Hi, a survey-equipment dealer wants a fixed-wing mapping drone that takes off and lands vertically. Their customers' crews work from farm tracks and quarry edges, with no runway. The dealer fits its own camera and software and sells the aircraft as part of a kit. Plan on about 120 a year.

It should stay up for three quarters of an hour and cover 45 km of track in that time. The camera looks straight down. It weighs 260 g, the body is 72 x 66 x 46 mm, and the lens is 50 mm across and stands out 32 mm. It has four M3 holes on 58 x 52 mm in the lens face. Allow for another 0.5 kg in the same place. The pictures must come off without taking the camera out. Their chargers are for 22.2 V packs. Aim for 8.5 kg ready to fly with the camera, before that extra load. Span can be up to 2.5 m and length up to 1.8 m. Taken apart for the van, no piece should be longer than 1.5 m.

One person has to handle it in the field: change the battery without tools, and push it about on hard ground without carrying it. Size it for 3 g in gusts and 3 g in a hard landing. It flies from -10 to 40 °C, and a light shower on the way home mustn't bring it down. How you make it and who supplies the parts is up to you.

---

**What the flight asks for**

The pieces add up to an estimated 9.7 kg, still to be weighed. With the extra 0.5 kg I size for 10.2 kg, or 100 N. Covering 45 km in 45 minutes needs 17 m/s; I cruise at 20. The wing has 0.56 m², so the lift coefficient is 100 / (245 Pa x 0.56) = 0.73. At a maximum of 1.2 it stalls near 15.6 m/s.

**How it rises, and how it then flies**

| Option | At these limits | Verdict |
|---|---|---|
| Tail-sitter | Upright in a 10 m/s wind, the wing catches 61 Pa x 0.56 m² x 1.2 = 41 N against 100 N of weight; it cannot be rolled | out |
| Tilting front rotors | Saves the 0.4 kg cruise drive, but a 147 mm hover pitch needs 8,160 rpm at 20 m/s before it pulls at all; the motors reach 7,500 | out |
| Four fixed lift rotors and a pusher | Carries 1.2 kg of idle lift drives in cruise; each propeller suits its own job | chosen |

A single tail behind the pod would need separate arms for the rear rotors. Two booms, 584 mm apart, carry rear rotors and tail on the same tubes, and leave the pod's rear free for the pusher. In plan, the front propellers clear the pod by about 32 mm and the wing's leading edge by 26 mm.

The camera sits at y 96, close to the centre of gravity at about y 105, so extra payload hardly shifts the balance. The battery lies in the nose to hold that point. The rotors' centre is at y 154, so the front pair carries 56% in hover.

**Need against supply at each axis**

| Axis | Needs | Has: lasting / peak |
|---|---|---|
| Front lift rotor | 28 N; about 390 W at some 6,000 rpm = 0.62 N m | 0.65 / 1.0 N m |
| Rear lift rotor | 22 N; about 0.48 N m | 0.65 / 1.0 N m |
| Pusher | 10 N of drag x 20 m/s / 0.65 = 308 W; at 5,900 rpm or more, 0.50 N m at most | 0.6 / 0.9 N m |
| Aileron servo | 7.5 N x 31 mm x 18/24 = 0.17 N m | 0.3 / 0.6 N m |
| Elevator servo | 6.6 N x 25 mm x 18/24 = 0.12 N m | 0.3 / 0.6 N m |

Propellers and motors are direct drive. At their 42 A limit I expect 44 N a rotor, 1.6 times the front rotors' hover load. The structure is sized for 49 N.

**Thrust into the tubes**

Arms and booms are 20 x 18 carbon tube. A rear rotor at 49 N, 256 mm behind the boom's cross bolt, gives 12.5 N m. The drilled section keeps 194 mm³, so it sees 65 MPa before the stress rise at the hole. A bonded nylon plug keeps the bolt from crushing the tube. The front motors stand 60 mm beside their arms and twist them with 2.9 N m, so a 4 mm dowel in the wing stops each arm from turning.

**A wing that parts in the middle**

A one-piece wing would be 2.2 m long in the van. Two halves slide on carbon joiners. The left half keeps the joiners and packs at 1,335 mm. At 3 g each half lifts 150 N about 0.5 m out, which is 65 N m at the front bolts. The main joiner has 267 mm³, so 243 MPa, roughly half of what I expect such a tube to take.

Laminated skins would be lighter, but eight skins an aircraft means 960 hand lay-ups a year. I form them from ASA sheet instead. Thin ASA buckles early, so routed foam cores back it. In the inner bay they cut the upper skin's unsupported length from 184.5 to 53.5 mm, which raises the buckling stress about twelvefold.

ASA also moves with heat: 950 mm over 30 K is 2.6 mm, and carbon hardly moves. The main tubes are therefore bonded only at the boom ribs and slide elsewhere. The aileron hinge rods have about 1.5 mm free at each end; at -10 °C the wing shrinks about 1.7 mm along them.

**Landing on a sprung bow**

One 4 x 50 strip of 7075-T6 carries both main wheels. With the battery out, the centre of gravity moves back to about y 195. Wheels in line with the gear block, at y 225, would stand only some 30 mm behind it, and 2 to 3 N on the tail would tip the aircraft back. So the strip sweeps 60 mm aft on both sides. The wheels stand at y 285, and tipping takes 76 N x 90 mm / 815 mm = 8.4 N on the tail, or a slope of about 20°.

In a 3 g landing on three wheels each main takes 103 N. Where the sweep starts, the strip is 40 mm across and the wheel 195 mm further along it: 20.1 N m over 106 mm³ is 190 MPa, or 201 MPa with the twist. If the mains take it all, it is 293 MPa; 7075-T6 yields near 480. The nose fork takes 95 N, and 47.5 N x 13.6 mm over 19 mm³ is 34 MPa in each leg's bend. The wheels' place behind the block loads the rear frame with 328 N, so its lower bar is 36 mm deep and sees about 21 MPa where the block's tenon slot cuts it. The pusher's tips stand 60 mm off the ground at rest.

**Materials and processes at 120 a year**

| Pieces | Material | Process | What it asks of the shape |
|---|---|---|---|
| Pod, wing and stabiliser skins | ASA | formed in hollow tools, routed | draft, one parting plane, tolerance for uneven wall |
| Wing and stabiliser cores | rigid foam | routed from both sides | open cells with round corners |
| Ribs, frames, trays | birch plywood, 3 and 6 mm | laser | flat, tenoned |
| Aileron spars, stabiliser web | ASA, 3 mm | laser | flat; they grow with the skins |
| Hatches, fairings, tips, control surfaces, sockets, fittings | PA12 | sintered | ways out for powder; washers under the loaded bolts |
| Motor mounts, clamp caps | 6061-T6 | milled | two set-ups |
| Gear bow; nose fork | 7075-T6; 5052-H32 | laser and bend | 20 mm and 2 mm inside radii |
| Nut plates; cross mount | 7075-T6; 6061-T6 | laser; nut plates also drilled and tapped | flat |
| Pushrods | stainless 304 | cut, threaded | straight |
| Camera window; root gasket | acrylic; closed-cell foam | laser | flat |
| Power board | FR4 | circuit board line | flat |

**Bought parts and wiring**

Motors, propellers, controllers, servos, tubes, wheels, autopilot and sensors are bought. The pack is 22.2 V, 16 Ah and 15C, so it gives 240 A; all five drives at their limits draw 4 x 42 + 45 = 213 A. Each drive has its own 50 A fuse on the power board, and flight controls have separate ones. A shorted drive therefore drops out alone.

Each wing half has one connector at its root. The slack of its leads folds on a tray over the autopilot, so the wing can be lifted 120 mm to reach the plugs. The satellite receiver and its compass sit in the nose. The airspeed sensor has hoses to a pitot tube and two static ports.

**Assembly and service**

1. Tenon the frames and trays together, then bond the pod shells round them on joining strips. Bolt on the landing gear and the pusher.
2. Thread the ribs on each wing spar, set cores and fittings between them, lay in the looms, and close the skins in a jig that sets twist and incidence.
3. Join the halves, mate their plugs, slide the wing under the pod's lip and fit four M5 bolts, then the hump that covers the rear pair.
4. Bolt on the tail and fit the lift propellers, then strap in the battery and close the hatch.

The nose hatch slides forward against its magnets and lifts off. Under it are the battery's straps and plug, and two USB sockets. The power board comes out on a sled, and the camera comes down with its belly hatch.

**Check against the brief**

| Target | Verdict |
|---|---|
| 45 minutes, 45 km | to be tested: 43 min x 362 W + 2 min x 1.55 kW = 311 Wh for the drives, of 355 Wh, if lift is ten times drag and the motor and controller are 85% efficient. Electronics and camera take about 6 Wh more, which leaves 38 Wh, or 11%; to land with the usual fifth in the pack, drag must fall or the pack must grow |
| 8.5 kg | missed: about 9.7 kg estimated; formed ASA and sintered nylon weigh more than laminate. Question for the dealer: can 9.7 kg stand, or should I work out what laminated skins, hatches and fairings would save and cost? Skins alone won't do: in ASA they weigh about 1.4 m² x 1 mm x 1.07 g/cm³ = 1.5 kg, and 1.2 kg must go |
| Camera and 0.5 kg | camera met: it looks straight down through a window 46 mm across in the clear, held by its four M3 holes. The rotors lift the 0.5 kg, but only 11 mm is free above the camera, so it fits only as a heavier camera of the same size; endurance with it to be tested. Question for the dealer: is that enough, or must the bay grow for a second instrument? |
| Pictures without removing the camera | met, by USB under the hatch |
| 22.2 V | met |
| Span 2.5 m, length 1.8 m | met: 2,200 mm, and 1,576 mm over the turning front propellers |
| Packed pieces 1.5 m | met: 1,335 mm |
| Battery without tools | met, and the aircraft stands by itself with the battery out: tipping it takes 8.4 N on the tail |
| Pushed about | met, but the nose wheel does not swivel; press the tail down with about 21 N to turn |
| 3 g in gusts and landing | main joiner and bow worked above; all else to be tested |
| -10 to 40 °C | hinge rods stay free; battery capacity in the cold to be tested, and a pack that loses more than a tenth there must be kept warm until take-off |
| Light shower | to be tested: hatch sill and root gasket guard those two joints, but the motors, the cowl's vents and the nose's air inlet are open; if water gets in by the inlet, it needs a baffle and a drain |

Two weak spots remain. The front rotors hover close to their lasting torque. That stays open until their motors are shown to stay within their temperature limit in a two-minute hover at 10.2 kg and 40 °C, still to be tested; if they don't, larger motors must go in. If a lift rotor fails in hover, the other three cannot hold it level. The autopilot must therefore be set to start the rotors only on a radio command, given from outside a circle kept clear for take-off and landing. Hover must be limited to 20 m of height and 10 m/s of wind, and the autopilot must stop every rotor once a hover tilts past 60°; these settings are still to be made. From 20 m the aircraft falls in 2 s. I allow half a second before the rotors stop, in which three of them at 44 N can throw it 15 m. If the wind carries it along for all 2.5 s, it drifts 25 m further. That makes 40 m, so the circle's radius is 50 m.

design.py (build123d, millimetres) builds the pieces and their assembly, and ends with product, the parts list, where each made piece names the folder of its shop programs. Its other words: bodies: what moves as one, the first standing still; joins: how the copies of a body hold; joints: a tree, each at 0 in the pose drawn; loops: pins that close a linkage; rolls: how it runs on the floor; cables: drawn only; order: each copy with the way it comes from, and how far; show: about six seconds of the product at work; along: threaded on before the wire is fixed; yearly: how many are made in a year; spec: the ratings, loads, sizes and flows of such a product; drives: what moves each axis; tools: tool points with their payload; balances: it walks, flies, swims or balances. Part 1 of 5:

FILE: design.py
"""Fixed-wing VTOL survey drone. x runs along the span to the left wing, y aft from the root's leading edge, z up from the floor."""

import functools
import math
from bisect import bisect
from itertools import accumulate

from build123d import *


SIDES = (1, -1)  # left, right
PLY, THICK_PLY = 3, 6  # birch plywood
BOND = 0.12  # bond line between a skin and what lies under it
SEAM = 0.1  # bond line at a skin's edge
FIT = 0.2  # play of a bonded tube or tenon
LOOSE_FIT = 0.3  # play of a peg in a rib, and of a piece that lifts off
FAR = 400  # reach of a cut that goes right through
M3_HOLE, M4_HOLE = 3.4, 4.5
INSERTS = {3: (4, 6), 4: (5, 8)}  # heat-set inserts: thread, then diameter and length
LARGE_WASHERS = {3: (3.2, 9, 0.8), 4: (4.3, 12, 1)}  # ISO 7093: thread, then bore, outside and thickness

# Wing. Its heights are taken from the chord plane.
WING_Z = 280
WING_ROWS = [(0, 0, 292), (300, 2, 282), (950, 10, 222)]  # x, leading edge, chord
FOIL_THICK, FOIL_CAMBER, FOIL_EDGE = 0.12, 0.025, 1.7  # four-digit aerofoil; half of its blunt trailing edge
SKIN = 1.1
WING_SKIN, NOSE_SKIN = 0.9, 1.3  # the formed wall scatters from 0.7 to 1.4, and adhesive fills under it
WING_CORE, WING_LINING = NOSE_SKIN + 0.1, NOSE_SKIN  # how far under the outer face lie the ribs, and the foam cores, aileron spar and servo frame
ROOT_X, TIP_X = 0.5, WING_ROWS[-1][0]
GASKET_T = 1.5  # closed-cell foam between the root ribs, squeezed by a third
TIP_ROWS = [(TIP_X + SEAM, 10, 222, 0, 0), (985, 9, 222, 2, 1), (1019, 9, 222, 8, 4), (1050, 15, 216, 18, 8), (1074, 28, 202, 29, 11),
            (1089, 50, 180, 38, 12), (1095, 78, 151, 41, 11), (1100, 128, 100, 42, 7)]  # x, leading edge, chord, lift of the nose, droop of the tail
TIP_PLUG, TIP_CAP = 12, 5  # its spigot; the row at which its thicker end starts
TIP_POCKET = [(1088, 57, 160, 38, 11), (1097, 104, 105, 42, 9)]  # the rows of the hollow in that end
SHELL = 0.9
SPAR_AT, REAR_SPAR_AT = (78, 6), (190, 5.5)  # y, z
SLEEVE_D, SPAR_D, REAR_SLEEVE_D, REAR_JOINER_D, TUBE_WALL = 22, 20, 12, 10, 1
SLEEVE_START, SLEEVE_END, JOINER_END, SPAR_START, SPAR_END, REAR_JOINER_END = 0.8, 330, 235, 240, 930, 180
WIRE_SLOT = (123, 6.5, 52, 15)  # way through the ribs: y, z, length, height
FRONT_BOLT, REAR_BOLT = (67, 40), (43, 240)  # the rear pair lies under the hump
FRONT_CUP_D, REAR_CUP_D, POST_D = 32, 16, 14
FRONT_SEAT, REAR_SEAT, POST_FOOT, POST_BORES = 10, 3, -14, (6.2, 11.6)  # bores for the bolt and its washer
POST_WINDOW = (31, 1, 44, 10)  # through a front post's beam: x, z, length, height
PEG_D, SMALL_PEG_D, POST_PEG_D = 6, 4, 8
COVER_Y, COVER_T, SERVO_COVER_T = 152, 0.9, 1.2
WING_SOCKET, WING_SOCKET_Z, WING_PLUG = (24, 46, 19), -7, (18, 44, 11)
WING_SOCKET_AT, SOCKET_FLANGE_T, SOCKET_EAR, SOCKET_EAR_R = (28, WIRE_SLOT[0]), 2, 28.5, 5  # a panel socket's screws lie so far from its middle
SOCKET_BEAM, SOCKET_WEB, SOCKET_BEAM_PEG_Z = (5, 10), (3, 6), -2  # width and height of the beams that carry it, and of their webs
SOCKET_WELL = (34, 42, 72)  # x, width and length of its opening in the skin
EXITS = [(252, 138), (332, 107)]  # where the lift drives' wires leave the lower skin
GROMMET_HOLE, GROMMET_BORE, GROMMET_D, GROMMET_GROOVE, GROMMET_LIP, GROMMET_BARB = 20, 15, 25, 1.5, 2, 22.4
CELL, CELL_R, CORE_WEB, CORE_NOSE, RIB_TAIL = 54, 10.5, 6, 13, 14  # the foam cores' longest cell and its corner, their webs and solid nose; ribs and cores end so far ahead of the trailing edge
CORE_WAYS, CORE_WAY_Z = {"inner": (96, 152), "middle": (94, 126), "outer": (106, 126)}, 11  # each core's channel for the wires
SERVO_ROOM, SERVO_BAY_XS = (82, 74), (560, 745)

# Booms and arms
BOOM_X, BOOM_Z, ARM_Z, TUBE_D = 292, 285, 247, 20
BOOM_SPAN, ARM_SPAN = (180, 985), (-345, 172)
SOCKET_D, SOCKET_END, SOCKET_BAY = 25, 302, 38
SOCKET_PEG_YS, SOCKET_PEG_Z = (215, 235), 3.5
BOOM_BOLT_Y, BOOM_BOLT_GRIP, BOOM_BOLT_BOSS, BOOM_BOLT_HOLE = 292, (-10, 22), 15, 4.2  # the last is drilled through the boom
SLIT, SLIT_L, BOOM_SEAT_L, BOOM_PLUG_L = 1.2, 40, 10, 30  # a boom's socket is slit at its mouth and narrows to a seat at its floor
BOOM_PLUG_WEB, BOOM_PLUG_WAY = 7.6, 9  # the web that bears the bolt, and the height of the channel on each side of it
NUT_PLATE, NUT_PLATE_Z = (10, 4), -20  # width and thickness; its underside
HANGER_YS, HANGER_L, HANGER_PEG_Z = (30, 160), 16, 3
DOWEL, DOWEL_RISE = (4, 16), 7  # it keeps an arm from turning under its rotor; its tip over the arm's axis
MOUNT_DOWEL = (3, 6)  # it places a motor mount on its tube and holds it upright
FAIRING_ROWS = [(122, 14, 26), (129, 34, 34), (148, 51, 40), (190, 57, 41), (230, 46, 39), (266, 35, 41), (292, 28, 36), (304, 23, 29), (309, 18, 22)]  # y, half width, top
CLAMP_W, CLAMP_L, CLAMP_H, CLAMP_R, CLAMP_GAP = 36, 36, 12, 2, 0.4
CLAMP_FLANGE, CLAMP_BACK, CLAMP_BOLT_X, CLAMP_BOLT_Y = 5.5, 22, 14, 12
MOUNT_H, MOUNT_T, MOUNT_R, FRONT_OUT, REAR_OUT = 14, 4, 22, 60, 47  # the last two: from a tube to its motor
MOUNT_RELIEF_X, MOUNT_RELIEF_D, SHAFT_RELIEF_D = 32, 16, 10
RIB_XS = {"root": ROOT_X, "post": 2 * REAR_BOLT[0] - ROOT_X - PLY, "inner boom": BOOM_X - SOCKET_BAY / 2 - PLY, "outer boom": BOOM_X + SOCKET_BAY / 2,
          "inner aileron": 409, "outer aileron": 910}  # inboard faces

# Drives
FRONT_ROTOR_Y, REAR_ROTOR_Y = -240, 548
BLADE_ANGLES = (-46, 53, 33, -50)  # front left, front right, rear left, rear right
LIFT_MOTOR = dict(d=45, body=41, seat=48, stator=40, stack=20, circle=25)  # stator, stack and bolt circle
PUSHER_MOTOR = dict(d=50, body=48, seat=68, stator=41, stack=25, circle=30)
MOTOR_BASE_T, MOTOR_SHAFT_D, MOTOR_BEARING = 6, 6, (13, 5)  # 686 bearings; each is drawn as one ring
HUB_D, HUB_H, SPINNER = 22, 10, (20, 16)
LIFT_BLADE = [(6, 17, 8), (24, 22, 11), (45, 41, 15), (68, 56, 17), (105, 49, 15), (160, 33, 12), (216, 17, 6)]  # radius, chord, lead
PUSHER_BLADE = [(6, 17, 8), (24, 20, 10), (50, 31, 13), (80, 35, 14), (120, 30, 12), (155, 20, 8), (178, 9, 3)]
LIFT_PITCH, PUSHER_PITCH = 147, 203
PUSHER_Z, PUSHER_ANGLE = 238, 36
CROSS_R, CROSS_W, CROSS_T = 31, 12, 3
ESC_SIZE, ESC_R, ESC_RISE = (18, 110, 42), 6, 9
FRONT_ESC_Y, REAR_ESC_Y, TIE_PITCH = -92, 402, 80
ESC_PLUG = (14, 20, 12)
TIE_W, TIE_T = 3.6, 1.2

# Control surfaces and their linkage
AILERON_IN, AILERON_OUT, HINGE_Z = (415, 207), (903, 178), 4.1
AILERON_L = math.dist(AILERON_IN, AILERON_OUT)
AILERON_SWEEP = math.degrees(math.atan2(AILERON_OUT[1] - AILERON_IN[1], AILERON_OUT[0] - AILERON_IN[0]))
AILERON_ROWS = [(0, 9.4, 67.5), (AILERON_L, 8, 57.5)]  # along the hinge, nose radius, chord behind the hinge
AILERON_BRACKETS, AILERON_SERVO_X, AILERON_SERVO_Z = (40, 262, 448), 214, -2
AILERON_COVE, SURFACE_GAP, SURFACE_EDGE = 5, 1, 1.1
AILERON_THROW, ELEVATOR_THROW = 21, 26  # a degree past the working throws
AILERON_SPLIT, SPIGOT, SURFACE_WALL = 238, (10, 30), 0.85  # spigot: length, chord
BRACKET_REACH, BRACKET_W, BRACKET_EYE, TENON, HINGE_ROD_D = 13, 5, 6, 4, 2
BRACKET_PLAYS = (0.3, 1.2)  # beside the bracket that locates a surface, and beside the others
EYE_BORE, EYE_DRILL, FUNNEL = 2.05, 2.1, (7, 3)  # a bracket's eye, and the drill that clears it; mouth and depth of the funnels that lead a hinge rod in
AILERON_ROD, ELEVATOR_ROD_HALF = (-1.5, 612.5), 287  # the ends of the hinge rods, along their hinges
ROD_END_PLAY = 1.5  # at each end of a hinge rod: wing and stabiliser shrink in the cold, and the carbon does not
ROD_GUIDE, ROD_SCOOP, ROD_KEEPER = 545, (598, 8), 616  # in the tip, along the hinge: a guide, the start and width of the scoop, the screw that shuts the rod in
SERVO_CASE, SERVO_AXIS, SERVO_EAR_X, SERVO_EAR = (32, 30, 10), 6, -8, 5  # height, length, thickness; axis from the end
SERVO_HOLES = (SERVO_AXIS - SERVO_CASE[1] - 2.8, SERVO_AXIS + 2.8)
SERVO_AHEAD, SERVO_ARM, HORN = 72, 18, 24
ARM_X, ARM_T = 2, 2.4  # face of the servo's arm and of the horn
HORN_TONGUE = [(3, 0), (3, 19), (7, 19), (18, 0)]  # an aileron's horn stands up through its backing plate: y, z
ROD_D, ROD_THREAD, ROD_START = 2, 12, 9  # M2 at both ends, which lie so far from the balls
LINK_BALL, LINK_EYE, LINK_SHANK = (4.8, 5), (7, 3), (4.2, 17)  # diameter and width of a ball link's ball, and of its eye; diameter and reach of its shank
LINK_X = ARM_X + ARM_T + LINK_BALL[1] / 2
ROD_DROP = HORN - SERVO_ARM + AILERON_SERVO_Z
ROD_L, ROD_SLOPE = math.hypot(SERVO_AHEAD, ROD_DROP), -math.degrees(math.atan2(ROD_DROP, SERVO_AHEAD))
SERVO_WINDOW, COVER_SCREW_PITCH, SERVO_PILOT = (AILERON_SERVO_X - 12, -SERVO_AHEAD - 9, 66, 54), (57, 38), 1.7

# Tail. Its heights are taken from the booms' axis.
STAB_Y, STAB_BACK, STAB_NOSE, STAB_HALVES = 931, 1064, 24, (8, 6.3)
STAB_SKIN_X, STAB_END_X, STAB_PLUG, STAB_NOSE_ROOM = 240, 277, 14, 1
STAB_SPAR_Y, STAB_SPAR_D, STAB_SPAR_END = 957, 8, 244
STAB_CORE_XS, STAB_CELL_YS, STAB_WAY = (24, STAB_SKIN_X - STAB_PLUG), [(968, 1010), (1017, 1047)], (12, 2)  # width and top of the channel for the servo's lead
STAB_SCREW_X, STAB_SCREW_YS, TAIL_WIRE_Y = 258, (966, 1038), 1003
ELEVATOR_Y, ELEVATOR_HALF, ELEVATOR_TAPER, ELEVATOR_R, ELEVATOR_CHORD = 1070, 268, 22, 5.4, 50
ELEVATOR_BRACKETS, ELEVATOR_SERVO_X = (-205, -35, 205), 12
ELEVATOR_SERVO_Z = HORN + ROD_DROP - SERVO_ARM
ELEVATOR_WINDOW = (ELEVATOR_SERVO_X - 13, ELEVATOR_Y - SERVO_AHEAD - 9, 42, 48)
FITTING_D, FITTING_SPAN, FITTING_DECK, TAIL_BOLT_Y = 25, (921, 1078), 15, 932
FITTING_KEEL, FITTING_SLIT_L, FITTING_BOSS = [(938, -15), (995, -17), (1045, -8)], 22, 14
TONGUE_T, TONGUE_W, TONGUE_GRIP, TONGUE_SEAT_D = 5, 22, 11, 10  # the last two: between the washers of a screw, and across their seats
FITTING_CORE, TONGUE_WINDOW = (12, 1058), 18  # diameter and end of the hollow in its cone; a hole in the fin's tongue
FIN_ROWS = [(FITTING_DECK, 940, 138, 12), (38, 943, 150, 12), (266, 987, 80, 8), (272, 993, 71, 4)]  # z, leading edge, chord, thickness
FIN_SCREW_YS, FIN_SCREW_Z = (981, 1020), 33
FIN_PAD, FIN_PAD_RISE = (70, 32, 6), 0.4  # length, height and corner of the raised plate round the screws
FIN_WEBS = (0.27, 0.52)  # along the chord; they keep the skins from buckling

# Pod
POD_ROWS = [(-438, 7, 136, 123, 129, 2, 2), (-428, 30, 158, 108, 129, 2.1, 2.3), (-402, 57, 192, 92, 134, 2.2, 2.6),
            (-363, 81, 225, 80, 140, 2.4, 2.9), (-303, 98, 256, 72, 149, 2.6, 3.1), (-234, 104, 276, 70, 157, 2.9, 3.4),
            (-146, 105, 289, 72, 165, 3.2, 3.7), (-47, 104, 297, 76, 174, 3.3, 3.8), (45, 102, 301, 81, 183, 3.2, 3.8),
            (115, 100, 297, 87, 191, 3.1, 3.8), (168, 98, 293, 97, 198, 2.8, 3.7), (215, 94, 307, 112, 206, 2.5, 3.5),
            (275, 88, 335, 139, 232, 2.3, 3), (320, 79, 341, 163, 244, 2.4, 2.6), (345, 60, 318, 184, 244, 2.4, 2.3),
            (356, 36, 275, 201, 238, 2, 2)]  # y, half width, top, bottom, widest line, fullness above and below
POD_WALL, POD_DRAFT, POD_SECTIONS = 1.2, 0.026, 40
POD_END, LIP_Y, SADDLE_GAP = 294, 38, 0.4
HATCH_Z, HATCH_ARC, HATCH_GAP = 195, (-258, 105), 0.6  # sill; where the rear edge starts to rise, and its radius
CANOPY_Z, CANOPY_ARC, GROOVE_W, GROOVE_DEPTH = 215, (-275, 85), 1.2, 0.4
HATCH_LUG_Z, MAGNET_X, HATCH_PEG_X, NOSE_PEG_Z, HATCH_PEG_D, HATCH_PEG_L = 272, 19, 31, 203, 5, 7
MAGNET_D, MAGNET_T, HATCH_PEG_HOLE = 6, 3, 5.6
GRIP_AT, GRIP_SIZE, GRIP_TURN, GRIP_FLOOR = (-212, 226), (24, 15), 32, 84  # a finger's hold in the hatch's right flank
LINING, STRIP_W, STRIP_T, SILL_LAP = POD_WALL + 0.15, 20, 1.1, 6  # how far under the outer face lie the joining strips and the hatch's sill
HUMP_Z, HUMP_END, HUMP_SCREW, HUMP_TAB_X, HUMP_GRIP = 277, 340, (312, 266), 72, 3  # the hump's seams and its screws
HUMP_VENT = (40, 212, 3)  # x, y, diameter
INLET_AT, INLET_SIZE, INLET_FLOOR = (-388, 130), (20, 13), 44
INLET_DISH = (45, 1.3)  # radius and depth of the hollow round it
PITOT_Z, PITOT_D, PITOT_SPAN, PITOT_HOLDER_Y = 129, 4, (-449, -384), -395
BARB_L, BARB_NECK, BARB_BORE = 7, 2, 1.2  # pitot tube and airspeed sensor end in barbs for the hose
STATIC_AT, STATIC_HOLE, STATIC_L, TEE_AT, TEE_LEG, BARB_D = (-60, 173), 4, 10, (-66, 231), 12, 2.4  # a static port in each flank, and their tee in the hatch frame
NOSE_FRAME_Y, HATCH_FRAME_Y, WING_FRAME_Y, GEAR_FRAME_Y, REAR_FRAME_Y = -352, -153, 10, 196, 251  # front faces
FIREWALL_Y = POD_END - THICK_PLY
FLOOR_Z, CAMERA_TRAY_Z, NOSE_DECK_Z, DECK_Z = 100, 128, 150, 188  # undersides
WING_PLATE_Z = WING_Z + POST_FOOT - THICK_PLY
FLOOR_HALF, TRAY_HALF, TENON_X, PLATE_TENON_X, TENON_W, EAR_X = 56, 52, 26, 54, 16, 64
COWL_SCREW_X, COWL_SCREW_Z, COWL_LUG_T = 60, 225, 4
VENT_XS, VENT_Y, VENT_SIZE = (-22, 0, 22), 318, (28, 9)  # under the cowl
TEE_NUTS, TEE_FLANGE_T = {3: (4.5, 10, 2.5), 4: (5.5, 14, 5.5), 5: (6.5, 16, 5.5)}, 1.2  # thread, then barrel, flange and the barrel's length

# Equipment
BATTERY, BATTERY_Y, STRAP_YS, STRAP_W, STRAP_T = (74, 180, 65), -257, (-315, -225), 20, 1.2  # so far forward, it balances the wing at 36% of its chord
CAMERA, LENS, CAMERA_Y, CAMERA_BOLTS = (72, 66, 46), (50, 32), 96, (58, 52)
BELLY_HATCH, BELLY_GAP, PANE, PANE_Z = (80, 104), 0.5, (52, 4), 91
BELLY_BOLTS = [(s * CAMERA_BOLTS[0] / 2, CAMERA_Y + y) for y in (-42, 46) for s in SIDES]  # unevenly, so that the hatch fits one way only
BOARD, BOARD_R, BOARD_Y, BOARD_BOLTS = (104, 116, 1.6), 3, -66, (94, 106)
SLED_HALF, SLED_T, SLED_FRONT, SLED_SCREW, SLED_TONGUE, SLED_POST = 54, 2, -171, (48.5, -165), 18, (8, 10)
BATTERY_STOP = (60, 3, 18)  # a wall at the sled's front
TERMINAL_NUT, LUG, LUG_REACH, LUG_BARREL = (10, 4), (12, 2), 13, (9, 16)  # diameter and height of a nut under the board; width and thickness of a lug; from its hole to its barrel
BOARD_INLET, INLET_HOLE = {"plus": (-13, -47), "minus": (13, -47)}, 6.4
BOARD_OUTLETS, OUTLET_PITCH = [(x, 47) for x in (17, -17, 34, 0, -34)], 7.2  # front left, front right, rear left, rear right, pusher
BATTERY_VOLTS, OUTLET_AMPS = 22.2, (42, 42, 42, 42, 45)  # the limits to which the controllers are set
BOARD_AVIONICS, BOARD_SERVOS = (-47, -8), (47, -12)
AUTOPILOT, AUTOPILOT_Y, PAD, PAD_PITCH = (44, 84, 16), 94, (14, 14, 5), (28, 66)
PIN_PITCH, PIN_COUNT, PIN, PIN_WELL, PINS_Y = 2.54, 14, (0.7, 6), (36, 8, 3), 131  # its row of outputs, of three pins each
OUTPUT_PINS = {"front left": 11, "front right": 2, "rear left": 10, "rear right": 3, "left aileron": 9, "right aileron": 4, "elevator": 8, "pusher": 7, "supply": 6}  # counted from the right
SERVO_PLUG, TAIL_SOCKET, TAIL_SOCKET_DEPTH = (2.5, 7.9, 14), (4, 10.5, 18), 9  # three poles at 2.54: thickness, width, length
TAIL_PLUG_YS = (226, 973)  # the noses of the plugs in both ends of the left boom
LOOM_TRAY, LOOM_TRAY_Z, LOOM_TRAY_POSTS = (76, 112, 1.2), 223, (52, 102)
LOOM_NOTCH, LOOM_TIE, LOOM_TIE_Y = (39, 120), (27, 5.2, 2.5, 1), 98  # width and front of the notch over the outputs; the tie's inner width and height, and its strap
RADIO, RADIO_AT, RECEIVER, RECEIVER_AT = (24, 50, 11), (39, 80), (20, 40, 9), (-39, 76)
CRUISE_ESC, CRUISE_ESC_Y, SINK, SINK_Z, SINK_BOLTS = (34, 78, 16), -65, (46, 100, 2), 76, (28, 90)  # its heat sink, and the face on which that seats
SINK_FINS = (9, 4, 1.2, 8)  # count, pitch, thickness, height
GNSS, GNSS_Y, AIRSPEED, AIRSPEED_AT = (44, 13), -379, (20, 22, 10), (-30, -366)
AIRSPEED_PORTS = (-5, 5)  # pitot and static, along its left side
MAIN_PLUG, MAIN_PLUG_AT, SERVICE_PLUG, SERVICE_AT, CAMERA_SOCKET_AT = (44, 19), (0, 203), (14, 8), (48, 203), (-48, 203)
SOCKET_R, SOCKET_BAR = 2, 40  # a panel socket's corners; height of the hatch frame's bar that carries the three
PHASE_PITCH, PHASE_HOLE, PHASE_Z = 9, 6, 163  # the pusher's phases run apart, through holes in the gear frame
SWITCH_AT, SWITCH_THREAD, SWITCH_GRIP, SWITCH_DEPTH = (-100, 169), 7, 1.4, 19  # y and z in the right shell

# Landing gear
MAIN_WHEEL, NOSE_WHEEL = (76, 24), (50, 24)  # diameter, width over the hub
AXLE_SLEEVE, AXLE_HOLE = (5.3, 8, 25), 5.5  # a wheel runs on a steel sleeve, which an M5 bolt clamps: bore, outside, length
MAIN_GEAR_Y, NOSE_GEAR_Y = (GEAR_FRAME_Y + PLY + REAR_FRAME_Y) / 2, -285
BOW_T, BOW_W, BOW_R, BOW_CORNER = 4, 50, 20, 14  # 7075-T6 strip: 200 MPa in a landing at 3 g, which leaves 32 under the pusher
BOW_SWEEP, BOW_SWEEP_XS = 60, (50, 128)  # how far the wheels stand aft of the block's middle, so that the aircraft stands without its battery; where the strip sweeps
BOW_PATH = [(140, 102), (234, 62), (234, 22)]  # middle of the strip: shoulder, knee, end
BOW_BOLTS, GEAR_BLOCK = (32, 28), (84, 34)  # the bolts stand well inside the edges over which the bow bends
FORK_T, FORK_R, FORK_W, FORK_L, FORK_TOP, FORK_END, FORK_CORNER, FORK_BOLT_Y = 2, 2, 25.1, 28, 66, 16, 10, 7


# ---------------------------------------------------------------- Curves and outer bodies

def curve(points):
    return Edge.make_spline(points, parameters=[float(k) for k in range(len(points))])


def closed(edge, *corners):
    """A curve closed by straight lines through the corners."""
    chain = [edge @ 1, *corners, edge @ 0]
    return Wire([edge, *(Edge.make_line(a, b) for a, b in zip(chain, chain[1:]))])


def smooth(knots, rows, at):
    """The row at a place, on curves that pass through the given rows and never overshoot them."""
    steps = [b - a for a, b in zip(knots, knots[1:])]
    rates = [[(v - u) / h for u, v in zip(a, b)] for a, b, h in zip(rows, rows[1:], steps)]
    slopes = [rates[0], *([2 * p * q / (p + q) if p * q > 0 else 0 for p, q in zip(a, b)] for a, b in zip(rates, rates[1:])), rates[-1]]
    k = min(max(bisect(knots, at) - 1, 0), len(steps) - 1)
    t, h = (at - knots[k]) / steps[k], steps[k]
    return [(1 + 2 * t) * (1 - t) ** 2 * a + t * (1 - t) ** 2 * h * p + t * t * (3 - 2 * t) * b + t * t * (t - 1) * h * q
            for a, b, p, q in zip(rows[k], rows[k + 1], slopes[k], slopes[k + 1])]


def block(xs, ys, zs):
    """A box between two values on each axis."""
    low = [min(v) for v in (xs, ys, zs)]
    return Solid.make_box(*(max(v) - min(v) for v in (xs, ys, zs)), Plane(low))


def rod(d, start, end):
    way = Vector(end) - Vector(start)
    return Solid.make_cylinder(d / 2, way.length, Plane(start, z_dir=way))


def peg(d, start, end):
    """A rod with a lead-in at both ends."""
    plain = rod(d, start, end)
    return plain.chamfer(0.5, None, plain.edges().filter_by(GeomType.CIRCLE))


def corners(pitch, y=0):
    return [(s * pitch[0] / 2, y + t * pitch[1] / 2) for t in (-1, 1) for s in SIDES]


def bolt_circle(d):
    return [(d / 2 * math.cos(t), d / 2 * math.sin(t)) for t in map(math.radians, range(45, 360, 90))]


def mirrored(left):
    with BuildPart() as right:
        add(left.mirror(Plane.YZ))
    return right.part


def thickness_form(u):
    """Half thickness of a four-digit aerofoil of thickness 1."""
    return 5 * (0.2969 * math.sqrt(u) - 0.126 * u - 0.3516 * u ** 2 + 0.2843 * u ** 3 - 0.1036 * u ** 4)


def ordinate(u, chord, side):
    camber = (0.8 * u - u * u) / 0.16 if u < 0.4 else (0.2 + 0.8 * u - u * u) / 0.36
    return chord * (FOIL_CAMBER * camber + side * FOIL_THICK * thickness_form(u)) + side * FOIL_EDGE * u


def station(x):
    """Leading edge and chord of the wing at x."""
    a, b = WING_ROWS[:2] if x < WING_ROWS[1][0] else WING_ROWS[1:]
    return [u + (v - u) * (x - a[0]) / (b[0] - a[0]) for u, v in zip(a[1:], b[1:])]


def wing_surface(x, y, side, inset=0):
    lead, chord = station(x)
    return ordinate((y - lead) / chord, chord, side) - side * inset


def foil(x, lead, chord, side, inset=0, lift=0, droop=0, thicker=0):
    """The upper (1) or lower (-1) curve of the aerofoil, from nose to tail. thicker: more inset at both edges, and a little more under the crest."""
    points = []
    for u in ((k / 24) ** 2 for k in range(25)):
        a, b = max(u - 1e-4, 0), min(u + 1e-4, 1)
        along = Vector(0, (b - a) * chord, ordinate(b, chord, side) - ordinate(a, chord, side)).normalized() if u else Vector(0, 0, side)
        depth = inset + thicker * min(max((0.08 - u) / 0.035, side * 0.2 - abs(u - 0.35), 0), 1)
        points.append(Vector(x, lead + u * chord, lift - droop * u + ordinate(u, chord, side)) + Vector(0, along.Z, -along.Y) * side * depth)
    points[-1] = Vector(x, lead + chord - inset - thicker, points[-1].Z)
    return curve(points)


def foil_outline(x, lead, chord, inset=0, lift=0, droop=0):
    upper, lower = (foil(x, lead, chord, side, inset, lift, droop) for side in SIDES)
    return Wire([upper, Edge.make_line(upper @ 1, lower @ 1), lower])


def wing_stations(start, end):
    return [(x, *station(x)) for x in (start, *(r[0] for r in WING_ROWS[1:-1] if start < r[0] < end), end)]


def wing_body(start, end, inset=0):
    return Solid.make_loft([foil_outline(*row, inset) for row in wing_stations(start, end)], ruled=True)


def wing_half(side, start, end, inset=0, past=0, thicker=0):
    """What lies above or below the chord plane, and a drafted skirt past it."""
    wires = []
    for row in wing_stations(start, end):
        edge = foil(*row, side, inset, thicker=thicker)
        nose, tail = edge @ 0, edge @ 1
        skirt = [Vector(nose.X, nose.Y - past / 20, -side * past)] if past else []
        wires.append(closed(edge, Vector(tail.X, tail.Y + past / 20, -side * past), *skirt))
    return Solid.make_loft(wires, ruled=True)


def pod_ring(y):
    """Close points on the pod's left side at y, from keel to crown."""
    tip = POD_ROWS[0][0] - 0.6  # where the round nose would close
    knots = [math.sqrt(r[0] - tip) for r in POD_ROWS]
    half, top, bottom, mid, above, below = smooth(knots, [r[1:] for r in POD_ROWS], math.sqrt(y - tip))
    ring = []
    for turn in (math.pi * (k / 200 - 0.5) for k in range(201)):
        c, s = abs(math.cos(turn)), math.sin(turn)
        n, high = (above, top - mid) if s > 0 else (below, mid - bottom)
        r = (c ** n + abs(s) ** n) ** (-1 / n)
        ring.append((half * r * c, mid + (high - POD_DRAFT * half * r * c) * r * s))
    return ring


def pod_curve(y, inset=0, reach=0):
    """The pod's left side at y, inset square to the skin; with reach, it stays inside for so far fore and aft."""
    ring, fore, aft = pod_ring(y), pod_ring(y - 0.1), pod_ring(y + 0.1)
    moved = []
    for k, (x, z) in enumerate(ring):
        a, b = ring[max(k - 1, 0)], ring[min(k + 1, 200)]
        out = Vector(b[1] - a[1], 0, a[0] - b[0]).normalized() if 0 < k < 200 else Vector(0, 0, 1 if k else -1)
        slope = (out.X * (aft[k][0] - fore[k][0]) + out.Z * (aft[k][1] - fore[k][1])) / 0.2
        moved.append(Vector(x if 0 < k < 200 else 0, y, z) - out * (inset * math.hypot(1, slope) + reach * abs(slope)))
    run = [0, *accumulate(math.dist(a, b) for a, b in zip(ring, ring[1:]))]
    spots = [(bisect(run, s := run[-1] * k / 16) - 1, s) for k in range(1, 16)]
    points = [moved[0], *(moved[i] + (moved[i + 1] - moved[i]) * ((s - run[i]) / (run[i + 1] - run[i])) for i, s in spots), moved[-1]]
    ends = [Vector(way, 0, POD_DRAFT) * (points[1] - points[0]).length for way in SIDES]
    return Edge.make_spline(points, ends, parameters=[float(k) for k in range(17)], scale=False)


def pod_stations(inset):
    """Places along the pod at even steps over its skin."""
    start, end = POD_ROWS[0][0] + (inset + 0.4 if inset else 0), POD_ROWS[-1][0] + (0.2 if inset else 0)
    ys = [start + (end - start) * (k / 200) ** 2 for k in range(201)]
    sizes = [(ring[100][0], ring[200][1]) for ring in map(pod_ring, ys)]
    run = [0, *accumulate(math.hypot(v - u, 1.5 * math.dist(a, b)) for u, v, a, b in zip(ys, ys[1:], sizes, sizes[1:]))]
    return [smooth(run, [[y] for y in ys], run[-1] * k / (POD_SECTIONS - 1))[0] for k in range(POD_SECTIONS)]


@functools.cache
def pod_body(inset=0):
    sides = [pod_curve(y, inset) for y in pod_stations(inset)]
    return Solid.make_loft([Wire([edge, edge.mirror(Plane.YZ)]) for edge in sides])


@functools.cache
def pod_half(inset=0, past=0):
    """The left half, and a drafted skirt past the parting."""
    wires = []
    for edge in (pod_curve(y, inset) for y in pod_stations(inset)):
        wires.append(closed(edge, *((edge @ at) + Vector(-past, 0, way * past / 20) for at, way in ((1, 1), (0, -1)) if past)))
    return Solid.make_loft(wires)


@functools.cache
def fairing_body(inset=0):
    rows = [r[1:] for r in FAIRING_ROWS]
    knots = [r[0] for r in FAIRING_ROWS]
    wires = []
    for k in range(18):
        y = knots[0] + 2.5 * inset + (knots[-1] - knots[0] - 3.5 * inset) * (k / 17) ** 1.5
        (half, top), ahead = smooth(knots, rows, y), smooth(knots, rows, y + 1)
        half, top = (v - inset * math.hypot(1, w - v) for v, w in zip((half, top), ahead))
        turns = [math.pi * j / 12 for j in range(13)]
        wires.append(closed(curve([Vector(half * math.cos(t), y, (top + 6) * math.sin(t) - 6) for t in turns])))
    return Solid.make_loft(wires)


def stab_section(inset=0, back=STAB_BACK, nose=0):
    """The stabiliser's section, in y and z: an elliptic nose and straight flanks. nose: more inset at the front."""
    widest = STAB_Y + STAB_NOSE
    front, rear = STAB_HALVES[0] - inset, stab_half(back) - inset
    with BuildSketch() as section:
        with BuildLine():
            EllipticalCenterArc((widest, 0), STAB_NOSE - inset - nose, front, start_angle=90, arc_size=180)
            Polyline((widest, -front), (back, -rear), (back, rear), (widest, front))
        make_face()
    return section.sketch


def stab_half(y):
    return STAB_HALVES[0] + (STAB_HALVES[1] - STAB_HALVES[0]) * (y - STAB_Y - STAB_NOSE) / (STAB_BACK - STAB_Y - STAB_NOSE)


def fin_outline(z, lead, chord, thick, edge=0.8):
    flanks = [curve([Vector(side * (thick * thickness_form(u) + edge * u), lead + u * chord, z) for u in ((k / 14) ** 2 for k in range(15))]) for side in SIDES]
    return Wire([flanks[0], Edge.make_line(flanks[0] @ 1, flanks[1] @ 1), flanks[1]])


# ---------------------------------------------------------------- Wing

HINGE_PLAN = Pos(*AILERON_IN) * Rot(0, 0, AILERON_SWEEP)  # x along the left aileron's hinge
BOOM_RISE, ARM_DROP = BOOM_Z - WING_Z, ARM_Z - WING_Z
ROUTER_R = 2.5  # inside corners of routed openings


def skin_openings(side):
    """What is routed out of the left wing's upper or lower skin, in plan."""
    with BuildSketch() as plan:
        with Locations(HINGE_PLAN * Pos(AILERON_L / 2, 45 - AILERON_COVE)):
            RectangleRounded(AILERON_L + 2 * SURFACE_GAP + 2, 90, ROUTER_R)
        with Locations((BOOM_X, HANGER_YS[1] + 70 + (HANGER_L if side > 0 else 0))):
            RectangleRounded(SOCKET_D + 1, 140, ROUTER_R)
        for at, d in ((FRONT_BOLT, FRONT_CUP_D), (REAR_BOLT, REAR_CUP_D)):
            with Locations(at):
                Circle((d if side > 0 else POST_D) / 2 + 0.3)
        if side < 0:
            with Locations(*[(BOOM_X, y) for y in HANGER_YS]):
                RectangleRounded(CLAMP_W + 1, HANGER_L + 1, ROUTER_R)
            with Locations((SOCKET_WELL[0], WING_SOCKET_AT[1])):
                RectangleRounded(*SOCKET_WELL[1:], SOCKET_EAR_R)
            with Locations(*EXITS):
                Circle((GROMMET_HOLE + FIT) / 2)
            with Locations(HINGE_PLAN * Pos(*SERVO_WINDOW[:2])):
                RectangleRounded(*SERVO_WINDOW[2:], 6)
    return plan.sketch


@functools.cache
def wing_skin(side):
    with BuildPart() as skin:
        add(wing_half(side, ROOT_X, TIP_X))
        add(wing_half(side, ROOT_X - 1, TIP_X + 1, WING_SKIN, 1, NOSE_SKIN - WING_SKIN), mode=Mode.SUBTRACT)
        if side > 0:
            split(bisect_by=Plane.XY.offset(SEAM))
        extrude(skin_openings(side), 50, both=True, mode=Mode.SUBTRACT)
    return skin.part


def make_upper_skin_left():
    return wing_skin(1)


def make_upper_skin_right():
    return mirrored(wing_skin(1))


def make_lower_skin_left():
    return wing_skin(-1)


def make_lower_skin_right():
    return mirrored(wing_skin(-1))


def hinge_y(x):
    return AILERON_IN[1] + (x - AILERON_IN[0]) * math.tan(math.radians(AILERON_SWEEP))


def spar_y(x, behind=0):
    """The front face of the aileron spar at x, or a plane so far behind it."""
    return hinge_y(x) - (BRACKET_REACH + PLY - behind) / math.cos(math.radians(AILERON_SWEEP))


def rib(name, pegs=(), nose_slot=False):
    """A plywood rib, from x = 0 outboard. pegs: y, z and diameter."""
    x = RIB_XS[name]
    lead, chord = station(x + PLY)
    with BuildPart() as piece:
        with BuildSketch(Plane.YZ):
            add(Plane.YZ.to_local_coords(Face(foil_outline(0, lead, chord, WING_CORE))))
            with Locations((lead + chord - RIB_TAIL, 0)):
                Rectangle(FAR, FAR, align=(Align.MIN, Align.CENTER), mode=Mode.SUBTRACT)
            with Locations(SPAR_AT):
                Circle((SLEEVE_D + FIT if x < SLEEVE_END else SPAR_D) / 2, mode=Mode.SUBTRACT)
            if x < BOOM_X:
                with Locations(REAR_SPAR_AT):
                    Circle((REAR_SLEEVE_D + FIT) / 2, mode=Mode.SUBTRACT)
            if "aileron" in name:
                with Locations((spar_y(x + PLY / 2, PLY / 2), HINGE_Z)):
                    Rectangle(PLY + 0.5, TENON + FIT, mode=Mode.SUBTRACT)
            slim = 0.7 if name == "outer aileron" else 1
            if name != "root":
                with Locations((WIRE_SLOT[0], WIRE_SLOT[1] - 4 * (1 - slim))):
                    SlotOverall(WIRE_SLOT[2], WIRE_SLOT[3] * slim, mode=Mode.SUBTRACT)
            if nose_slot:
                with Locations((43, 3.5)):
                    SlotOverall(34, 14 * slim, mode=Mode.SUBTRACT)
            for y, z, d in pegs:
                with Locations((y, z)):
                    Circle((d + LOOSE_FIT) / 2, mode=Mode.SUBTRACT)
        extrude(amount=PLY)
    return piece.part


FRONT_PEG, REAR_PEG = (FRONT_BOLT[1], 2, POST_PEG_D), (REAR_BOLT[1], 3, SMALL_PEG_D)
ROOT_PEGS = [FRONT_PEG, REAR_PEG, *((WING_SOCKET_AT[1] + s * SOCKET_EAR, SOCKET_BEAM_PEG_Z, SMALL_PEG_D) for s in SIDES)]
BOOM_PEGS = [*((y, HANGER_PEG_Z, PEG_D) for y in HANGER_YS), *((y, SOCKET_PEG_Z, PEG_D) for y in SOCKET_PEG_YS)]


def make_root_rib():
    return rib("root", ROOT_PEGS)


def make_post_rib():
    return rib("post", ROOT_PEGS)


def make_inner_boom_rib():
    return rib("inner boom", BOOM_PEGS)


def make_outer_boom_rib():
    return rib("outer boom", BOOM_PEGS)


def make_inner_aileron_rib():
    return rib("inner aileron", nose_slot=True)


def make_outer_aileron_rib():
    return rib("outer aileron", [(hinge_y(RIB_XS["outer aileron"]), HINGE_Z, FUNNEL[0])], nose_slot=True)  # the hinge rod goes in through it


def make_root_gasket():
    """It keeps rain out of the joint between the wing's halves"""
    with BuildPart() as gasket:
        with BuildSketch(Plane.YZ):
            add(Plane.YZ.to_local_coords(Face(foil_outline(*WING_ROWS[0]))))
            for at, d in ((SPAR_AT, SLEEVE_D), (REAR_SPAR_AT, REAR_SLEEVE_D)):
                with Locations(at):
                    Circle(d / 2, mode=Mode.SUBTRACT)
        extrude(amount=GASKET_T / 2, both=True)
    return gasket.part


# The foam cores fill the bays between the ribs, and space them. Bonded to both skins, they keep these from buckling and back their seams
CORE_XS = {name: (RIB_XS[inboard] + PLY, RIB_XS[outboard]) for name, inboard, outboard in
           (("inner", "post", "inner boom"), ("middle", "outer boom", "inner aileron"), ("outer", "inner aileron", "outer aileron"))}
CORE_TUBES = {"inner": [(*SPAR_AT, SLEEVE_D + FIT), (*REAR_SPAR_AT, REAR_SLEEVE_D + FIT)], "middle": [(*SPAR_AT, SLEEVE_D + FIT)], "outer": [(*SPAR_AT, SPAR_D)]}  # y, z, width of a seat
SERVO_BAY = HINGE_PLAN * Pos(*SERVO_WINDOW[:2])


def cell_spans(start, end):
    """Even cells that fill a length, with a web between them and at both ends."""
    count = math.ceil((end - start - CORE_WEB) / (CELL + CORE_WEB))
    pitch = (end - start - CORE_WEB) / count
    return [(start + CORE_WEB + k * pitch, start + (k + 1) * pitch) for k in range(count)]


def core_tail(name, x):
    return spar_y(x, -BOND) if name == "outer" else sum(station(x)) - RIB_TAIL


def core_cells(name):
    """Each cell's span in x and in y. One of the outer core's is the servo's bay."""
    (start, end), (y, _, wide) = CORE_XS[name], CORE_TUBES[name][0]
    bay_xs, bay_ys = ((at - size / 2, at + size / 2) for at, size in zip(SERVO_BAY.position, SERVO_ROOM))
    columns = [*cell_spans(start, bay_xs[0]), bay_xs, *cell_spans(bay_xs[1], end)] if name == "outer" else cell_spans(start, end)
    behind = lambda xs: [bay_ys] if xs == bay_xs else cell_spans(y + wide / 2, core_tail(name, xs[1]))
    return [(xs, ys) for xs in columns for ys in ((station(xs[1])[0] + CORE_NOSE, y - wide / 2 - CORE_WEB), *behind(xs))]


def core_way(name):
    """The span in x and in y of the wires' channel."""
    start, end = CORE_XS[name]
    return (start, SERVO_BAY.position.X if name == "outer" else end), CORE_WAYS[name]


def foam_core(body, cells, tubes, way, way_z):
    """A body with cells right through it, a seat from above for each tube, and a channel from below for the wires."""
    with BuildPart() as core:
        add(body)
        with BuildSketch():
            for xs, ys in cells:
                with Locations((sum(xs) / 2, sum(ys) / 2)):
                    RectangleRounded(xs[1] - xs[0], ys[1] - ys[0], CELL_R)
        extrude(amount=40, both=True, mode=Mode.SUBTRACT)
        with BuildSketch(Plane.YZ):
            for y, z, wide in tubes:
                with Locations((y, z + 20)):
                    SlotCenterToCenter(40, wide, rotation=90)
        extrude(amount=TIP_X, both=True, mode=Mode.SUBTRACT)
        add(block(*way, (-40, way_z)), mode=Mode.SUBTRACT)
    return core.part


@functools.cache
def wing_core(name):
    start, end = CORE_XS[name]
    with BuildPart() as body:
        add(wing_body(start, end, WING_LINING))
        with BuildSketch():
            Polygon((start - 1, -10), (end + 1, -10), *((x, core_tail(name, x)) for x in (end + 1, start - 1)), align=None)
        extrude(amount=40, both=True, mode=Mode.INTERSECT)
    return foam_core(body.part, core_cells(name), CORE_TUBES[name], core_way(name), CORE_WAY_Z)


def make_inner_core_left():
    return wing_core("inner")


def make_inner_core_right():
    return mirrored(wing_core("inner"))


def make_middle_core_left():
    return wing_core("middle")


def make_middle_core_right():
    return mirrored(wing_core("middle"))


def make_outer_core_left():
    return wing_core("outer")


def make_outer_core_right():
    return mirrored(wing_core("outer"))


def along_hinge(x, y):
    """How far along the hinge the span station x lies, at y behind the hinge."""
    turn = math.radians(AILERON_SWEEP)
    return (x - AILERON_IN[0] + y * math.sin(turn)) / math.cos(turn)


def make_aileron_spar():
    """In the hinge's coordinates, about its own middle plane. It closes the wing against twisting, and is of the skins' ASA, so that it grows with them."""
    ends = along_hinge(RIB_XS["inner aileron"] + PLY, -BRACKET_REACH - PLY), along_hinge(RIB_XS["outer aileron"], -BRACKET_REACH)
    places = [(HINGE_PLAN * Pos(x, -BRACKET_REACH)).position for x in ends]
    tops, bottoms = ([(x, wing_surface(p.X, p.Y, side, WING_LINING) - HINGE_Z) for x, p in zip(ends, places)] for side in SIDES)
    with BuildPart() as spar:
        with BuildSketch(Plane.XZ):
            Polygon(*bottoms, *tops[::-1], align=None)
            with Locations(*[(x, 0) for x in AILERON_BRACKETS]):
                Rectangle(BRACKET_W + FIT, TENON + FIT, mode=Mode.SUBTRACT)
            with Locations(*[(x, 0) for x in ends]):
                Rectangle(2 * (PLY - 0.5), TENON)
        extrude(amount=PLY / 2, both=True)
    return spar.part


def tip_body(inset):
    """The hollow length of the curled tip."""
    rows = [smooth(range(len(TIP_ROWS)), TIP_ROWS, k / 2) for k in range(2 * TIP_CAP + 1)]
    return Solid.make_loft([foil_outline(x, lead + 0.3 * k * bool(inset), chord - 0.3 * k * bool(inset), inset, lift, droop) for k, (x, lead, chord, lift, droop) in enumerate(rows)])


def funnel(x, bore):
    """It opens toward +x, about the x axis, and has its mouth at x."""
    return Solid.make_cone(bore / 2, FUNNEL[0] / 2, FUNNEL[1], Plane((x - FUNNEL[1], 0, 0), z_dir=(1, 0, 0)))


HINGE_LINE = HINGE_PLAN * Pos(0, 0, HINGE_Z)
KEEPER_SEAT = (HINGE_ROD_D + FIT) / 2


@functools.cache
def make_wing_tip_left():
    """The curled tip is a piece of its own, so that the skins part in one plane"""
    start, ahead = TIP_X - TIP_PLUG, block((0, 2 * TIP_X), (0, 214), (-FAR, FAR))
    (scoop, wide), bore = ROD_SCOOP, HINGE_ROD_D + 2 * FIT
    with BuildPart() as room:
        add(tip_body(SHELL + 0.1) & block((TIP_X + 2, TIP_ROWS[TIP_CAP][0] - 0.5), (-FAR, FAR), (-FAR, FAR)))
        add(Solid.make_loft([foil_outline(x, lead, chord, 1.2, lift, droop) for x, lead, chord, lift, droop in TIP_POCKET]))
        add(HINGE_LINE * block((ROD_GUIDE - 5, ROD_GUIDE), (-4.5, 4.5), (-20, 4.5)), mode=Mode.SUBTRACT)
        add(HINGE_LINE * block((scoop - 10, scoop + 45), (-wide / 2 - 1.2, wide / 2 + 1.2), (-20, KEEPER_SEAT + 1.4)), mode=Mode.SUBTRACT)
        add(HINGE_LINE * rod(6, (ROD_KEEPER, 0, 0), (ROD_KEEPER, 0, KEEPER_SEAT + 9)), mode=Mode.SUBTRACT)
    with BuildPart() as tip:
        add(tip_body(0))
        add(Solid.make_loft([foil_outline(x, lead, chord, 0, lift, droop) for x, lead, chord, lift, droop in TIP_ROWS[TIP_CAP:]]))
        add(room.part, mode=Mode.SUBTRACT)
        add(wing_body(start, TIP_X + 1, WING_CORE) & ahead)
        add(wing_body(start - 1, TIP_X + 3, WING_CORE + 1.2) & Pos(0, -14, 0) * ahead, mode=Mode.SUBTRACT)
        for cut in (block((scoop, scoop + 60), (-wide / 2, wide / 2), (-20, KEEPER_SEAT)), rod(bore, (ROD_GUIDE - 6, 0, 0), (scoop, 0, 0)), funnel(ROD_GUIDE, bore),
                    rod(SERVO_PILOT, (ROD_KEEPER, 0, 0), (ROD_KEEPER, 0, KEEPER_SEAT + 7.5))):
            add(HINGE_LINE * cut, mode=Mode.SUBTRACT)  # the aileron's hinge rod is drawn out under the curl
    return tip.part


def make_wing_tip_right():
    return mirrored(make_wing_tip_left())

def make_front_post_left():
    """A beam between the first two ribs. It carries a wing bolt from a dished cup in the upper skin down to the pod."""
    x, y = FRONT_BOLT
    slope = math.atan((wing_surface(x, y + 5, 1) - wing_surface(x, y - 5, 1)) / 10)
    dish = Plane((x, y, wing_surface(x, y, 1)), x_dir=(1, 0, 0), z_dir=(0, -math.sin(slope), math.cos(slope)))
    with BuildPart() as post:
        add(rod(FRONT_CUP_D, (x, y, FRONT_SEAT - 1), (x, y, 30)) & wing_body(ROOT_X, RIB_XS["post"] + 10))
        add(rod(POST_D, (x, y, POST_FOOT), (x, y, FRONT_SEAT)))
        add(block((ROOT_X + PLY, RIB_XS["post"]), (y - 6, y + 6), (-8, FRONT_SEAT)))
        add(peg(POST_PEG_D, (ROOT_X + FIT, y, FRONT_PEG[1]), (RIB_XS["post"] + PLY - FIT, y, FRONT_PEG[1])))
        with BuildSketch(Plane.XZ.offset(-y)):
            with Locations(POST_WINDOW[:2]):
                SlotOverall(*POST_WINDOW[2:])
        extrude(amount=POST_D, both=True, mode=Mode.SUBTRACT)
        with Locations(dish.offset(-1)):
            Cone(9, FRONT_CUP_D / 2, 4, mode=Mode.SUBTRACT)
        with Locations((x, y, FRONT_SEAT + 20)):
            CounterBoreHole(POST_BORES[0] / 2, POST_BORES[1] / 2, 20)
        add(block((RIB_XS["post"] - FIT, FAR), (0, FAR), (FRONT_SEAT - 2, FAR)), mode=Mode.SUBTRACT)
    return post.part


def make_front_post_right():
    return mirrored(make_front_post_left())


def make_rear_post():
    """A beam between the first two ribs, about the bolt's axis."""
    half, y = REAR_BOLT[0] - ROOT_X - PLY, REAR_BOLT[1]
    with BuildPart() as post:
        add(block((-half, half), (-5, 5), (-2, 8)))
        add(peg(SMALL_PEG_D, (-half - PLY + FIT, 0, REAR_PEG[1]), (half + PLY - FIT, 0, REAR_PEG[1])))
        add(rod(POST_D, (0, 0, POST_FOOT), (0, 0, 0)))
        add(rod(REAR_CUP_D, (0, 0, -1.5), (0, 0, wing_surface(REAR_BOLT[0], y + REAR_CUP_D / 2, 1, 0.4))))
        with Locations((0, 0, REAR_SEAT + 20)):
            CounterBoreHole(POST_BORES[0] / 2, POST_BORES[1] / 2, 20)
    return post.part


def make_socket_frame():
    """Two beams between the first two ribs, joined by a web on each rib. The wing's socket is screwed up against them, and comes down through the skin"""
    (wide, high), (web, web_high), (d, deep), x = SOCKET_BEAM, SOCKET_WEB, INSERTS[3], WING_SOCKET_AT[0]
    inner, outer, seat = ROOT_X + PLY, RIB_XS["post"], WING_SOCKET_Z + SOCKET_FLANGE_T
    with BuildPart() as piece:
        with BuildSketch(Plane.XY.offset(seat)):
            with Locations(*[((inner + outer) / 2, s * SOCKET_EAR) for s in SIDES]):
                Rectangle(outer - inner, wide)
            with Locations(*[(x, s * SOCKET_EAR) for s in SIDES]):
                Circle(SOCKET_EAR_R)
        extrude(amount=high)
        add([block(xs, (-SOCKET_EAR, SOCKET_EAR), (seat, seat + web_high)) for xs in ((inner, inner + web), (outer - web, outer))])
        add([peg(SMALL_PEG_D, (ROOT_X + FIT, s * SOCKET_EAR, SOCKET_BEAM_PEG_Z), (outer + PLY - FIT, s * SOCKET_EAR, SOCKET_BEAM_PEG_Z)) for s in SIDES])
        with Locations(*[(x, s * SOCKET_EAR, seat + high) for s in SIDES]):
            Hole(d / 2)
    return piece.part


def hanger(y, top, bottom):
    """A block between the boom ribs, whose leg goes through the lower skin and ends in a saddle for the arm. Its screws draw on a nut plate in a slot."""
    foot, (wide, thick) = ARM_DROP + CLAMP_GAP, NUT_PLATE
    with BuildPart() as piece:
        add(block((-SOCKET_BAY / 2, SOCKET_BAY / 2), (y - HANGER_L / 2, y + HANGER_L / 2), (bottom, top)))
        with BuildSketch(Plane.XY.offset(foot)):
            with Locations((0, y)):
                RectangleRounded(CLAMP_W, HANGER_L, ROUTER_R)
        extrude(amount=bottom - foot)
        add(peg(PEG_D, (-SOCKET_BAY / 2 - PLY, y, HANGER_PEG_Z), (SOCKET_BAY / 2 + PLY, y, HANGER_PEG_Z)))
        add(rod(TUBE_D, (0, y - HANGER_L, ARM_DROP), (0, y + HANGER_L, ARM_DROP)), mode=Mode.SUBTRACT)
        add(block((-CLAMP_W, CLAMP_W), (y - wide / 2 - FIT, y + wide / 2 + FIT), (NUT_PLATE_Z, NUT_PLATE_Z + thick + LOOSE_FIT)), mode=Mode.SUBTRACT)
        add([rod(M3_HOLE, (s * CLAMP_BOLT_X, y, foot), (s * CLAMP_BOLT_X, y, NUT_PLATE_Z + 2 * thick)) for s in SIDES], mode=Mode.SUBTRACT)
    return piece.part


def make_nut_plate():
    with BuildPart() as plate:
        with BuildSketch():
            RectangleRounded(CLAMP_W, NUT_PLATE[0], 1)
            Circle(M4_HOLE / 2, mode=Mode.SUBTRACT)  # the arm's dowel passes here
        extrude(amount=NUT_PLATE[1])
        with Locations(*[(x, y, NUT_PLATE[1]) for x, y in HANGER_BOLTS]):
            Hole(1.5)  # M3
    return plate.part


def boom_bore(mouth, floor, z, slit):
    """A socket's hollow along y: a lead-in, a sliding bore, and a seat that narrows to the boom's size. The cross bolt draws its slit mouth shut."""
    way, r = math.copysign(1, floor - mouth), (TUBE_D + FIT) / 2
    with BuildPart() as bore:
        with BuildSketch(Plane.XY.offset(z)):
            Polygon((0, mouth), (r + 0.6, mouth), (r, mouth + way * 0.6), (r, floor - way * BOOM_SEAT_L), (TUBE_D / 2, floor), (0, floor), align=None)
        revolve(axis=Axis((0, 0, z), (0, 1, 0)))
        add(block((-TUBE_D, TUBE_D), (mouth, mouth + way * slit), (z - SLIT / 2, z + SLIT / 2)))
    return bore.part


def make_boom_plug():
    """Bonded into a boom round each cross bolt, it keeps the tube from being crushed. The elevator's lead passes beside the bolt with its flat plug on"""
    r = TUBE_D / 2 - TUBE_WALL - FIT / 2
    with BuildPart() as plug:
        add(peg(2 * r, (0, -BOOM_PLUG_L / 2, 0), (0, BOOM_PLUG_L / 2, 0)))
        add([block((s * BOOM_PLUG_WEB / 2, s * TUBE_D), (-BOOM_PLUG_L, BOOM_PLUG_L), (-BOOM_PLUG_WAY / 2, BOOM_PLUG_WAY / 2)) for s in SIDES], mode=Mode.SUBTRACT)
        Hole(M4_HOLE / 2)
    return plug.part


def make_arm_hanger():
    y = HANGER_YS[0]
    with BuildPart() as piece:
        add(hanger(y, 11, -7))
        add(rod(16, (0, y - HANGER_L, -2), (0, y + HANGER_L, -2)), mode=Mode.SUBTRACT)
    return piece.part


def make_boom_socket():
    y, (low, high) = HANGER_YS[1], BOOM_BOLT_GRIP
    with BuildPart() as socket:
        add(hanger(y, 17, -5.5))
        add(rod(SOCKET_D, (0, y + HANGER_L / 2 - 1, BOOM_RISE), (0, SOCKET_END, BOOM_RISE)))
        add(block((-SOCKET_BAY / 2, SOCKET_BAY / 2), (SOCKET_PEG_YS[0] - 5, SOCKET_PEG_YS[1] + 5), (SOCKET_PEG_Z - 5, SOCKET_PEG_Z + 5)))
        add([peg(PEG_D, (-SOCKET_BAY / 2 - PLY, at, SOCKET_PEG_Z), (SOCKET_BAY / 2 + PLY, at, SOCKET_PEG_Z)) for at in SOCKET_PEG_YS])
        add(rod(BOOM_BOLT_BOSS, (0, BOOM_BOLT_Y, low), (0, BOOM_BOLT_Y, high)))
        add(rod(DOWEL[0] + FIT, (0, y, ARM_DROP), (0, y, ARM_DROP + DOWEL_RISE + DOWEL[1])), mode=Mode.SUBTRACT)
        add(boom_bore(SOCKET_END, BOOM_SPAN[0], BOOM_RISE, SLIT_L), mode=Mode.SUBTRACT)
        with Locations(Plane((0, SOCKET_END, BOOM_RISE), z_dir=(0, 1, 0))):
            Hole(7)  # the elevator's lead comes out in front
        with Locations((0, BOOM_BOLT_Y, high)):
            CounterBoreHole(M4_HOLE / 2, (TEE_NUTS[4][0] + FIT) / 2, TEE_NUTS[4][2] + FIT, high - low)
    return socket.part


@functools.cache
def make_boom_fairing_left():
    with BuildPart() as fairing:
        add(fairing_body())
        add(fairing_body(SHELL + 0.2), mode=Mode.SUBTRACT)
        split(bisect_by=Plane.XY.offset(FOIL_EDGE + 0.5))
        add(Pos(-BOOM_X, 0, 0) * wing_body(BOOM_X - 80, BOOM_X + 80, -0.05), mode=Mode.SUBTRACT)
        with BuildSketch(Plane.XZ.offset(-SOCKET_END)):
            with Locations((0, BOOM_RISE - 10)):
                SlotCenterToCenter(20, TUBE_D + 1, rotation=90)
        extrude(amount=-20, mode=Mode.SUBTRACT)
    return fairing.part


def make_boom_fairing_right():
    return mirrored(make_boom_fairing_left())


@functools.cache
def make_centre_cover_left():
    """The dark panel between the middle and the boom fairing: a doubler for the skin that takes the booms' twist."""
    with BuildPart() as cover:
        add(wing_body(ROOT_X, BOOM_X - 15, -COVER_T - 0.05))
        add(wing_body(ROOT_X - 1, BOOM_X, -0.05), mode=Mode.SUBTRACT)
        with BuildSketch(Plane.XY.offset(FOIL_EDGE + 0.2)):
            Polygon((-1, COVER_Y), (BOOM_X, COVER_Y), (BOOM_X, sum(station(BOOM_X)) - 3), (-1, sum(station(0)) - 3), align=None)
            with Locations(REAR_BOLT):
                Circle(REAR_CUP_D / 2, mode=Mode.SUBTRACT)
        extrude(amount=40, mode=Mode.INTERSECT)
        add(Pos(BOOM_X, 0, 0) * fairing_body(-0.4), mode=Mode.SUBTRACT)
    return cover.part


def make_centre_cover_right():
    return mirrored(make_centre_cover_left())


# Each screw of the left servo cover: x, y, and the seat of its head
COVER_SCREWS = [(p.X, p.Y, wing_surface(p.X, p.Y, -1, -SERVO_COVER_T - 0.4)) for p in ((SERVO_BAY * Pos(*at)).position for at in corners(COVER_SCREW_PITCH))]


def under_servo(inset, past=0):
    """The lower half of the wing, over the bay of the aileron's servo."""
    return wing_half(-1, SERVO_BAY_XS[0] - past, SERVO_BAY_XS[1] + past, inset, past)


@functools.cache
def make_servo_cover_left():
    """It carries the aileron's servo, and comes off with it"""
    servo = HINGE_PLAN * Pos(AILERON_SERVO_X, -SERVO_AHEAD, HINGE_Z + AILERON_SERVO_Z)
    with BuildPart() as cover:
        add(under_servo(-SERVO_COVER_T - 0.05))
        add(under_servo(-0.05, 1), mode=Mode.SUBTRACT)
        with BuildSketch():
            with Locations(SERVO_BAY):
                RectangleRounded(SERVO_WINDOW[2] + 8, SERVO_WINDOW[3] + 8, 8)
            with Locations(HINGE_PLAN * Pos(AILERON_SERVO_X + ARM_X + ARM_T / 2, -SERVO_AHEAD)):
                SlotOverall(30, 6, rotation=90, mode=Mode.SUBTRACT)
        extrude(amount=-30, mode=Mode.INTERSECT)
        add(servo * servo_cradle())
        for y in SERVO_HOLES:
            add(servo * block((-SERVO_CASE[0], -2), (y - 1, y + 1), (-20, -SERVO_CASE[2] / 2 - 1)) & under_servo(-SERVO_COVER_T / 2))
        for x, y, seat in COVER_SCREWS:
            add(rod(6, (x, y, seat), (x, y, seat + 1)))
            add(rod(2.6, (x, y, seat), (x, y, seat + 3)), mode=Mode.SUBTRACT)
    return cover.part


def make_servo_cover_right():
    return mirrored(make_servo_cover_left())


JIG_FOOT, JIG_RIM, JIG_REACH, JIG_PILLAR = -55, 25, 120, (60, 30)  # its underside, its face round the skin, how far its pillars stand off the wing, and their size
